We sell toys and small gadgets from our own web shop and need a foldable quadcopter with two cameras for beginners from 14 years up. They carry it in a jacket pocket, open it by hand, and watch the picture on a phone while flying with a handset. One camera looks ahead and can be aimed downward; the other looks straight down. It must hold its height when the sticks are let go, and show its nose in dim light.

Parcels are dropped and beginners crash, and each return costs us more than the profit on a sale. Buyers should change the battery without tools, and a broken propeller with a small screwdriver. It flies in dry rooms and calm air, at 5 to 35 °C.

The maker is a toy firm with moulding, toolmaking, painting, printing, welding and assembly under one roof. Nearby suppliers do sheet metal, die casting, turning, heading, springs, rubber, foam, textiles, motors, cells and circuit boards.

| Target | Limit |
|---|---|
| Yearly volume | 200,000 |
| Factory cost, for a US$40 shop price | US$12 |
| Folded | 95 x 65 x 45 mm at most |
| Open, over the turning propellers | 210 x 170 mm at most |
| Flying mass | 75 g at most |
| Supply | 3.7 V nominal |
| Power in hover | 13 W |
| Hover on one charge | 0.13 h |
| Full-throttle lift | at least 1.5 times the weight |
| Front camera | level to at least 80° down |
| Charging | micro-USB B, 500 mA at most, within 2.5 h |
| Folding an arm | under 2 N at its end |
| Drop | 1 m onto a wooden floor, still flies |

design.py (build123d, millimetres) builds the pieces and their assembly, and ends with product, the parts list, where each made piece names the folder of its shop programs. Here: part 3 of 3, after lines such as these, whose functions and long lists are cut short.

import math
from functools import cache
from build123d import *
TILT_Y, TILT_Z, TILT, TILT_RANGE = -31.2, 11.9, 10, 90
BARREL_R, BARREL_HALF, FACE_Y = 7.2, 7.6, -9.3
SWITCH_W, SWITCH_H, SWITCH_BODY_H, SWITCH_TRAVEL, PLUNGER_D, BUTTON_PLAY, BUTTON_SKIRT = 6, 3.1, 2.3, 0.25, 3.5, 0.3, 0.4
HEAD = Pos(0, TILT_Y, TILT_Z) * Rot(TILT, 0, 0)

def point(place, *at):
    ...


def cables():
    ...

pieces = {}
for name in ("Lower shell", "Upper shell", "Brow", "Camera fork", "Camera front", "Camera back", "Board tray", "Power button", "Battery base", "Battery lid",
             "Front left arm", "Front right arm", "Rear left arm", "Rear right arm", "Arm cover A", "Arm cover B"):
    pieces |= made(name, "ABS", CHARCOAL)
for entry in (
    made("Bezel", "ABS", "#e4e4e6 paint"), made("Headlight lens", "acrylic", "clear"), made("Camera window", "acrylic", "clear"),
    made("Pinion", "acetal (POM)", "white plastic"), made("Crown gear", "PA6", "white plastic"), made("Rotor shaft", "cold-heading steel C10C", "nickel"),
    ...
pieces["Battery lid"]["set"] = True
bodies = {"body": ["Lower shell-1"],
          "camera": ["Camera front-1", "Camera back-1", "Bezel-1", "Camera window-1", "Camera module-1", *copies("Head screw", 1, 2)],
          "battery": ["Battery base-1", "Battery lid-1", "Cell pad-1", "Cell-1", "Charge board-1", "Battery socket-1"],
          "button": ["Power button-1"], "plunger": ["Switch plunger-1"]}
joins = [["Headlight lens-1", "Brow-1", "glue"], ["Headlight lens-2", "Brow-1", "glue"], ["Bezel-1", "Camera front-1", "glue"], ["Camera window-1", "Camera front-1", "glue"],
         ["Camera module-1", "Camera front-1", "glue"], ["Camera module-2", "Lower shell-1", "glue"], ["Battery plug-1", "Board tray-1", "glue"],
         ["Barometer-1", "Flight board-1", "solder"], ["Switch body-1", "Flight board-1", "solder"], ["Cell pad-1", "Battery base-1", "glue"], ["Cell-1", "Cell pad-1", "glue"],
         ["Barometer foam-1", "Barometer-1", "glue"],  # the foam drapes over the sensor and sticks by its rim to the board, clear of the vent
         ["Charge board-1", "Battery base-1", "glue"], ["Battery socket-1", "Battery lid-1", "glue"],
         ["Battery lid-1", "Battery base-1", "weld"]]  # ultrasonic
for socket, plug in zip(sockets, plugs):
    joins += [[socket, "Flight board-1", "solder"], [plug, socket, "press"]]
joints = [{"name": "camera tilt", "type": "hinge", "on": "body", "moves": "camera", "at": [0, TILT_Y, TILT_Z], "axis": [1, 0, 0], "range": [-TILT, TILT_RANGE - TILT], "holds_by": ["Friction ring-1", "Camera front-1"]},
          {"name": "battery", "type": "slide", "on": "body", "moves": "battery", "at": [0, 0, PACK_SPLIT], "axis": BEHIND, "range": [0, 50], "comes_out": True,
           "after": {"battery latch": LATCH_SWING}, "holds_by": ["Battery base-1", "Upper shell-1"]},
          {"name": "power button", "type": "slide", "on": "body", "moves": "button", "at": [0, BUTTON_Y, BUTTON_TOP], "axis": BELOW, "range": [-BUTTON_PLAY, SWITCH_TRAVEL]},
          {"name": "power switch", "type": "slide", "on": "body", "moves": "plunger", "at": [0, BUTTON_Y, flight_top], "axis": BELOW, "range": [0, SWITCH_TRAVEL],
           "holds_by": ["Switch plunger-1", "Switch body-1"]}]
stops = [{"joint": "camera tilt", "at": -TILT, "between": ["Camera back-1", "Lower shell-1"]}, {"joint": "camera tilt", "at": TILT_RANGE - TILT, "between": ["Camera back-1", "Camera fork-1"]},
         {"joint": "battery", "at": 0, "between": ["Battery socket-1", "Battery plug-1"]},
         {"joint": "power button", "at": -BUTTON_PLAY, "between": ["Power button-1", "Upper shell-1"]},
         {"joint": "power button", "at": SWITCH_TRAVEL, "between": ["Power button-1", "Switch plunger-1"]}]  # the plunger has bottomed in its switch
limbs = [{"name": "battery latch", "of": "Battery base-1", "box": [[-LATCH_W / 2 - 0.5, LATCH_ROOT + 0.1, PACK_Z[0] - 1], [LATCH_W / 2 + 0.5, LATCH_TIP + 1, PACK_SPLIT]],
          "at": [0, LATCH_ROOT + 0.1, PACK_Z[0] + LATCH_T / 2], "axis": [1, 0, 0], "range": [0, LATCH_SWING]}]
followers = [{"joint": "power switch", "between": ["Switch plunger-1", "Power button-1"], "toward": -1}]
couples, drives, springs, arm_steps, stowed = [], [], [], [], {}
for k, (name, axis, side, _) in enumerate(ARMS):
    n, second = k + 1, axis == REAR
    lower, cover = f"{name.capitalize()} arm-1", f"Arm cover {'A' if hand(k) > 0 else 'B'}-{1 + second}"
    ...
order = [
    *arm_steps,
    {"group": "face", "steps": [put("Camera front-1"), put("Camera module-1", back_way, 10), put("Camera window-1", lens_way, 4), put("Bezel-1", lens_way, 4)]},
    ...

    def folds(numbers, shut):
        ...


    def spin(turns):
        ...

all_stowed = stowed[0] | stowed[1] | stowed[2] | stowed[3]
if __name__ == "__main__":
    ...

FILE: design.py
    product = {
        "name": "LSRC XT6 folding dual-camera quadcopter", "yearly": 200000,
        "pieces": pieces, "bodies": bodies, "joins": joins, "joints": joints, "stops": stops, "couples": couples, "limbs": limbs, "followers": followers, "springs": springs, "drives": drives,
        "tools": [{"on": "Camera front-1", "at": point(HEAD, 0, FACE_Y, 0), "payload_kg": 0}],
        "balances": True,
        # Cell, 3.3 to 4.2 V, 3.5 A in hover and 10.4 A at full throttle when full: through its 25 A protection, the 15 A socket and plug and two 1.6 mm leads to the flight board.
        #   It is charged at 0.28 A from a micro-USB socket in the pack's nose; the charge board has a lamp and reads the cell's thermistor.
        #   Four motors, 2.5 A each at most: a low-side MOSFET of 5 A, 20 A in pulses, two 0.6 mm leads and a 3 A plug each. There are no brakes or encoders.
        #   The controller reads a 4 milliohm shunt in the cell's return at each motor's switching edge. It ramps the throttle to keep a motor under 3 A and the cell under 12 A,
        #   and stops all four within 0.1 s when one is blocked, which warms that motor by 2 K.
        #   Headlights, 36 mA: a fifth MOSFET and two 0.5 mm leads with a three-pole plug, which fits no motor's socket.
        #   Video board, 0.3 A: the four-wire link with its plug, which also carries its serial line and its regulator's enable.
        # 3.0 V, 40 mA, regulator on the flight board: controller, inertial sensor, barometer, receiver, power switch and status lamp.
        # 3.3 V, 0.3 A, regulator on the video board: Wi-Fi chip, and both cameras by their ribbons. They send JPEG, 25 kB a VGA frame, 4 Mbit/s at 20 frames a second.
        # Each board has a quarter-wave wire aerial, whose far end is free.
        # The handset's stop cuts the MOSFETs; pulling the battery isolates everything.
        "cables": cables(),
        "order": order,
        "show": [{"move": {"power button": SWITCH_TRAVEL}, "seconds": 0.2}, {"move": {"power button": 0}, "light": True, "seconds": 0.2},
                 {"move": {"camera tilt": TILT_RANGE - TILT}, "seconds": 0.7}, {"move": {"camera tilt": -TILT}, "seconds": 0.7}, {"move": spin(6), "seconds": 2.4, "steady": True},
                 {"move": {joint: value + spin(6).get(joint, 0) for joint, value in all_stowed.items()}, "seconds": 0.8},
                 {"move": folds((2, 3), 1), "seconds": 0.8}, {"move": folds((0, 1), 1), "seconds": 0.8}],
        "spec": {"size": [180, 150, 40], "grams": 56, "volts": 3.7, "watts": 13, "run_hours": 0.13},
    }
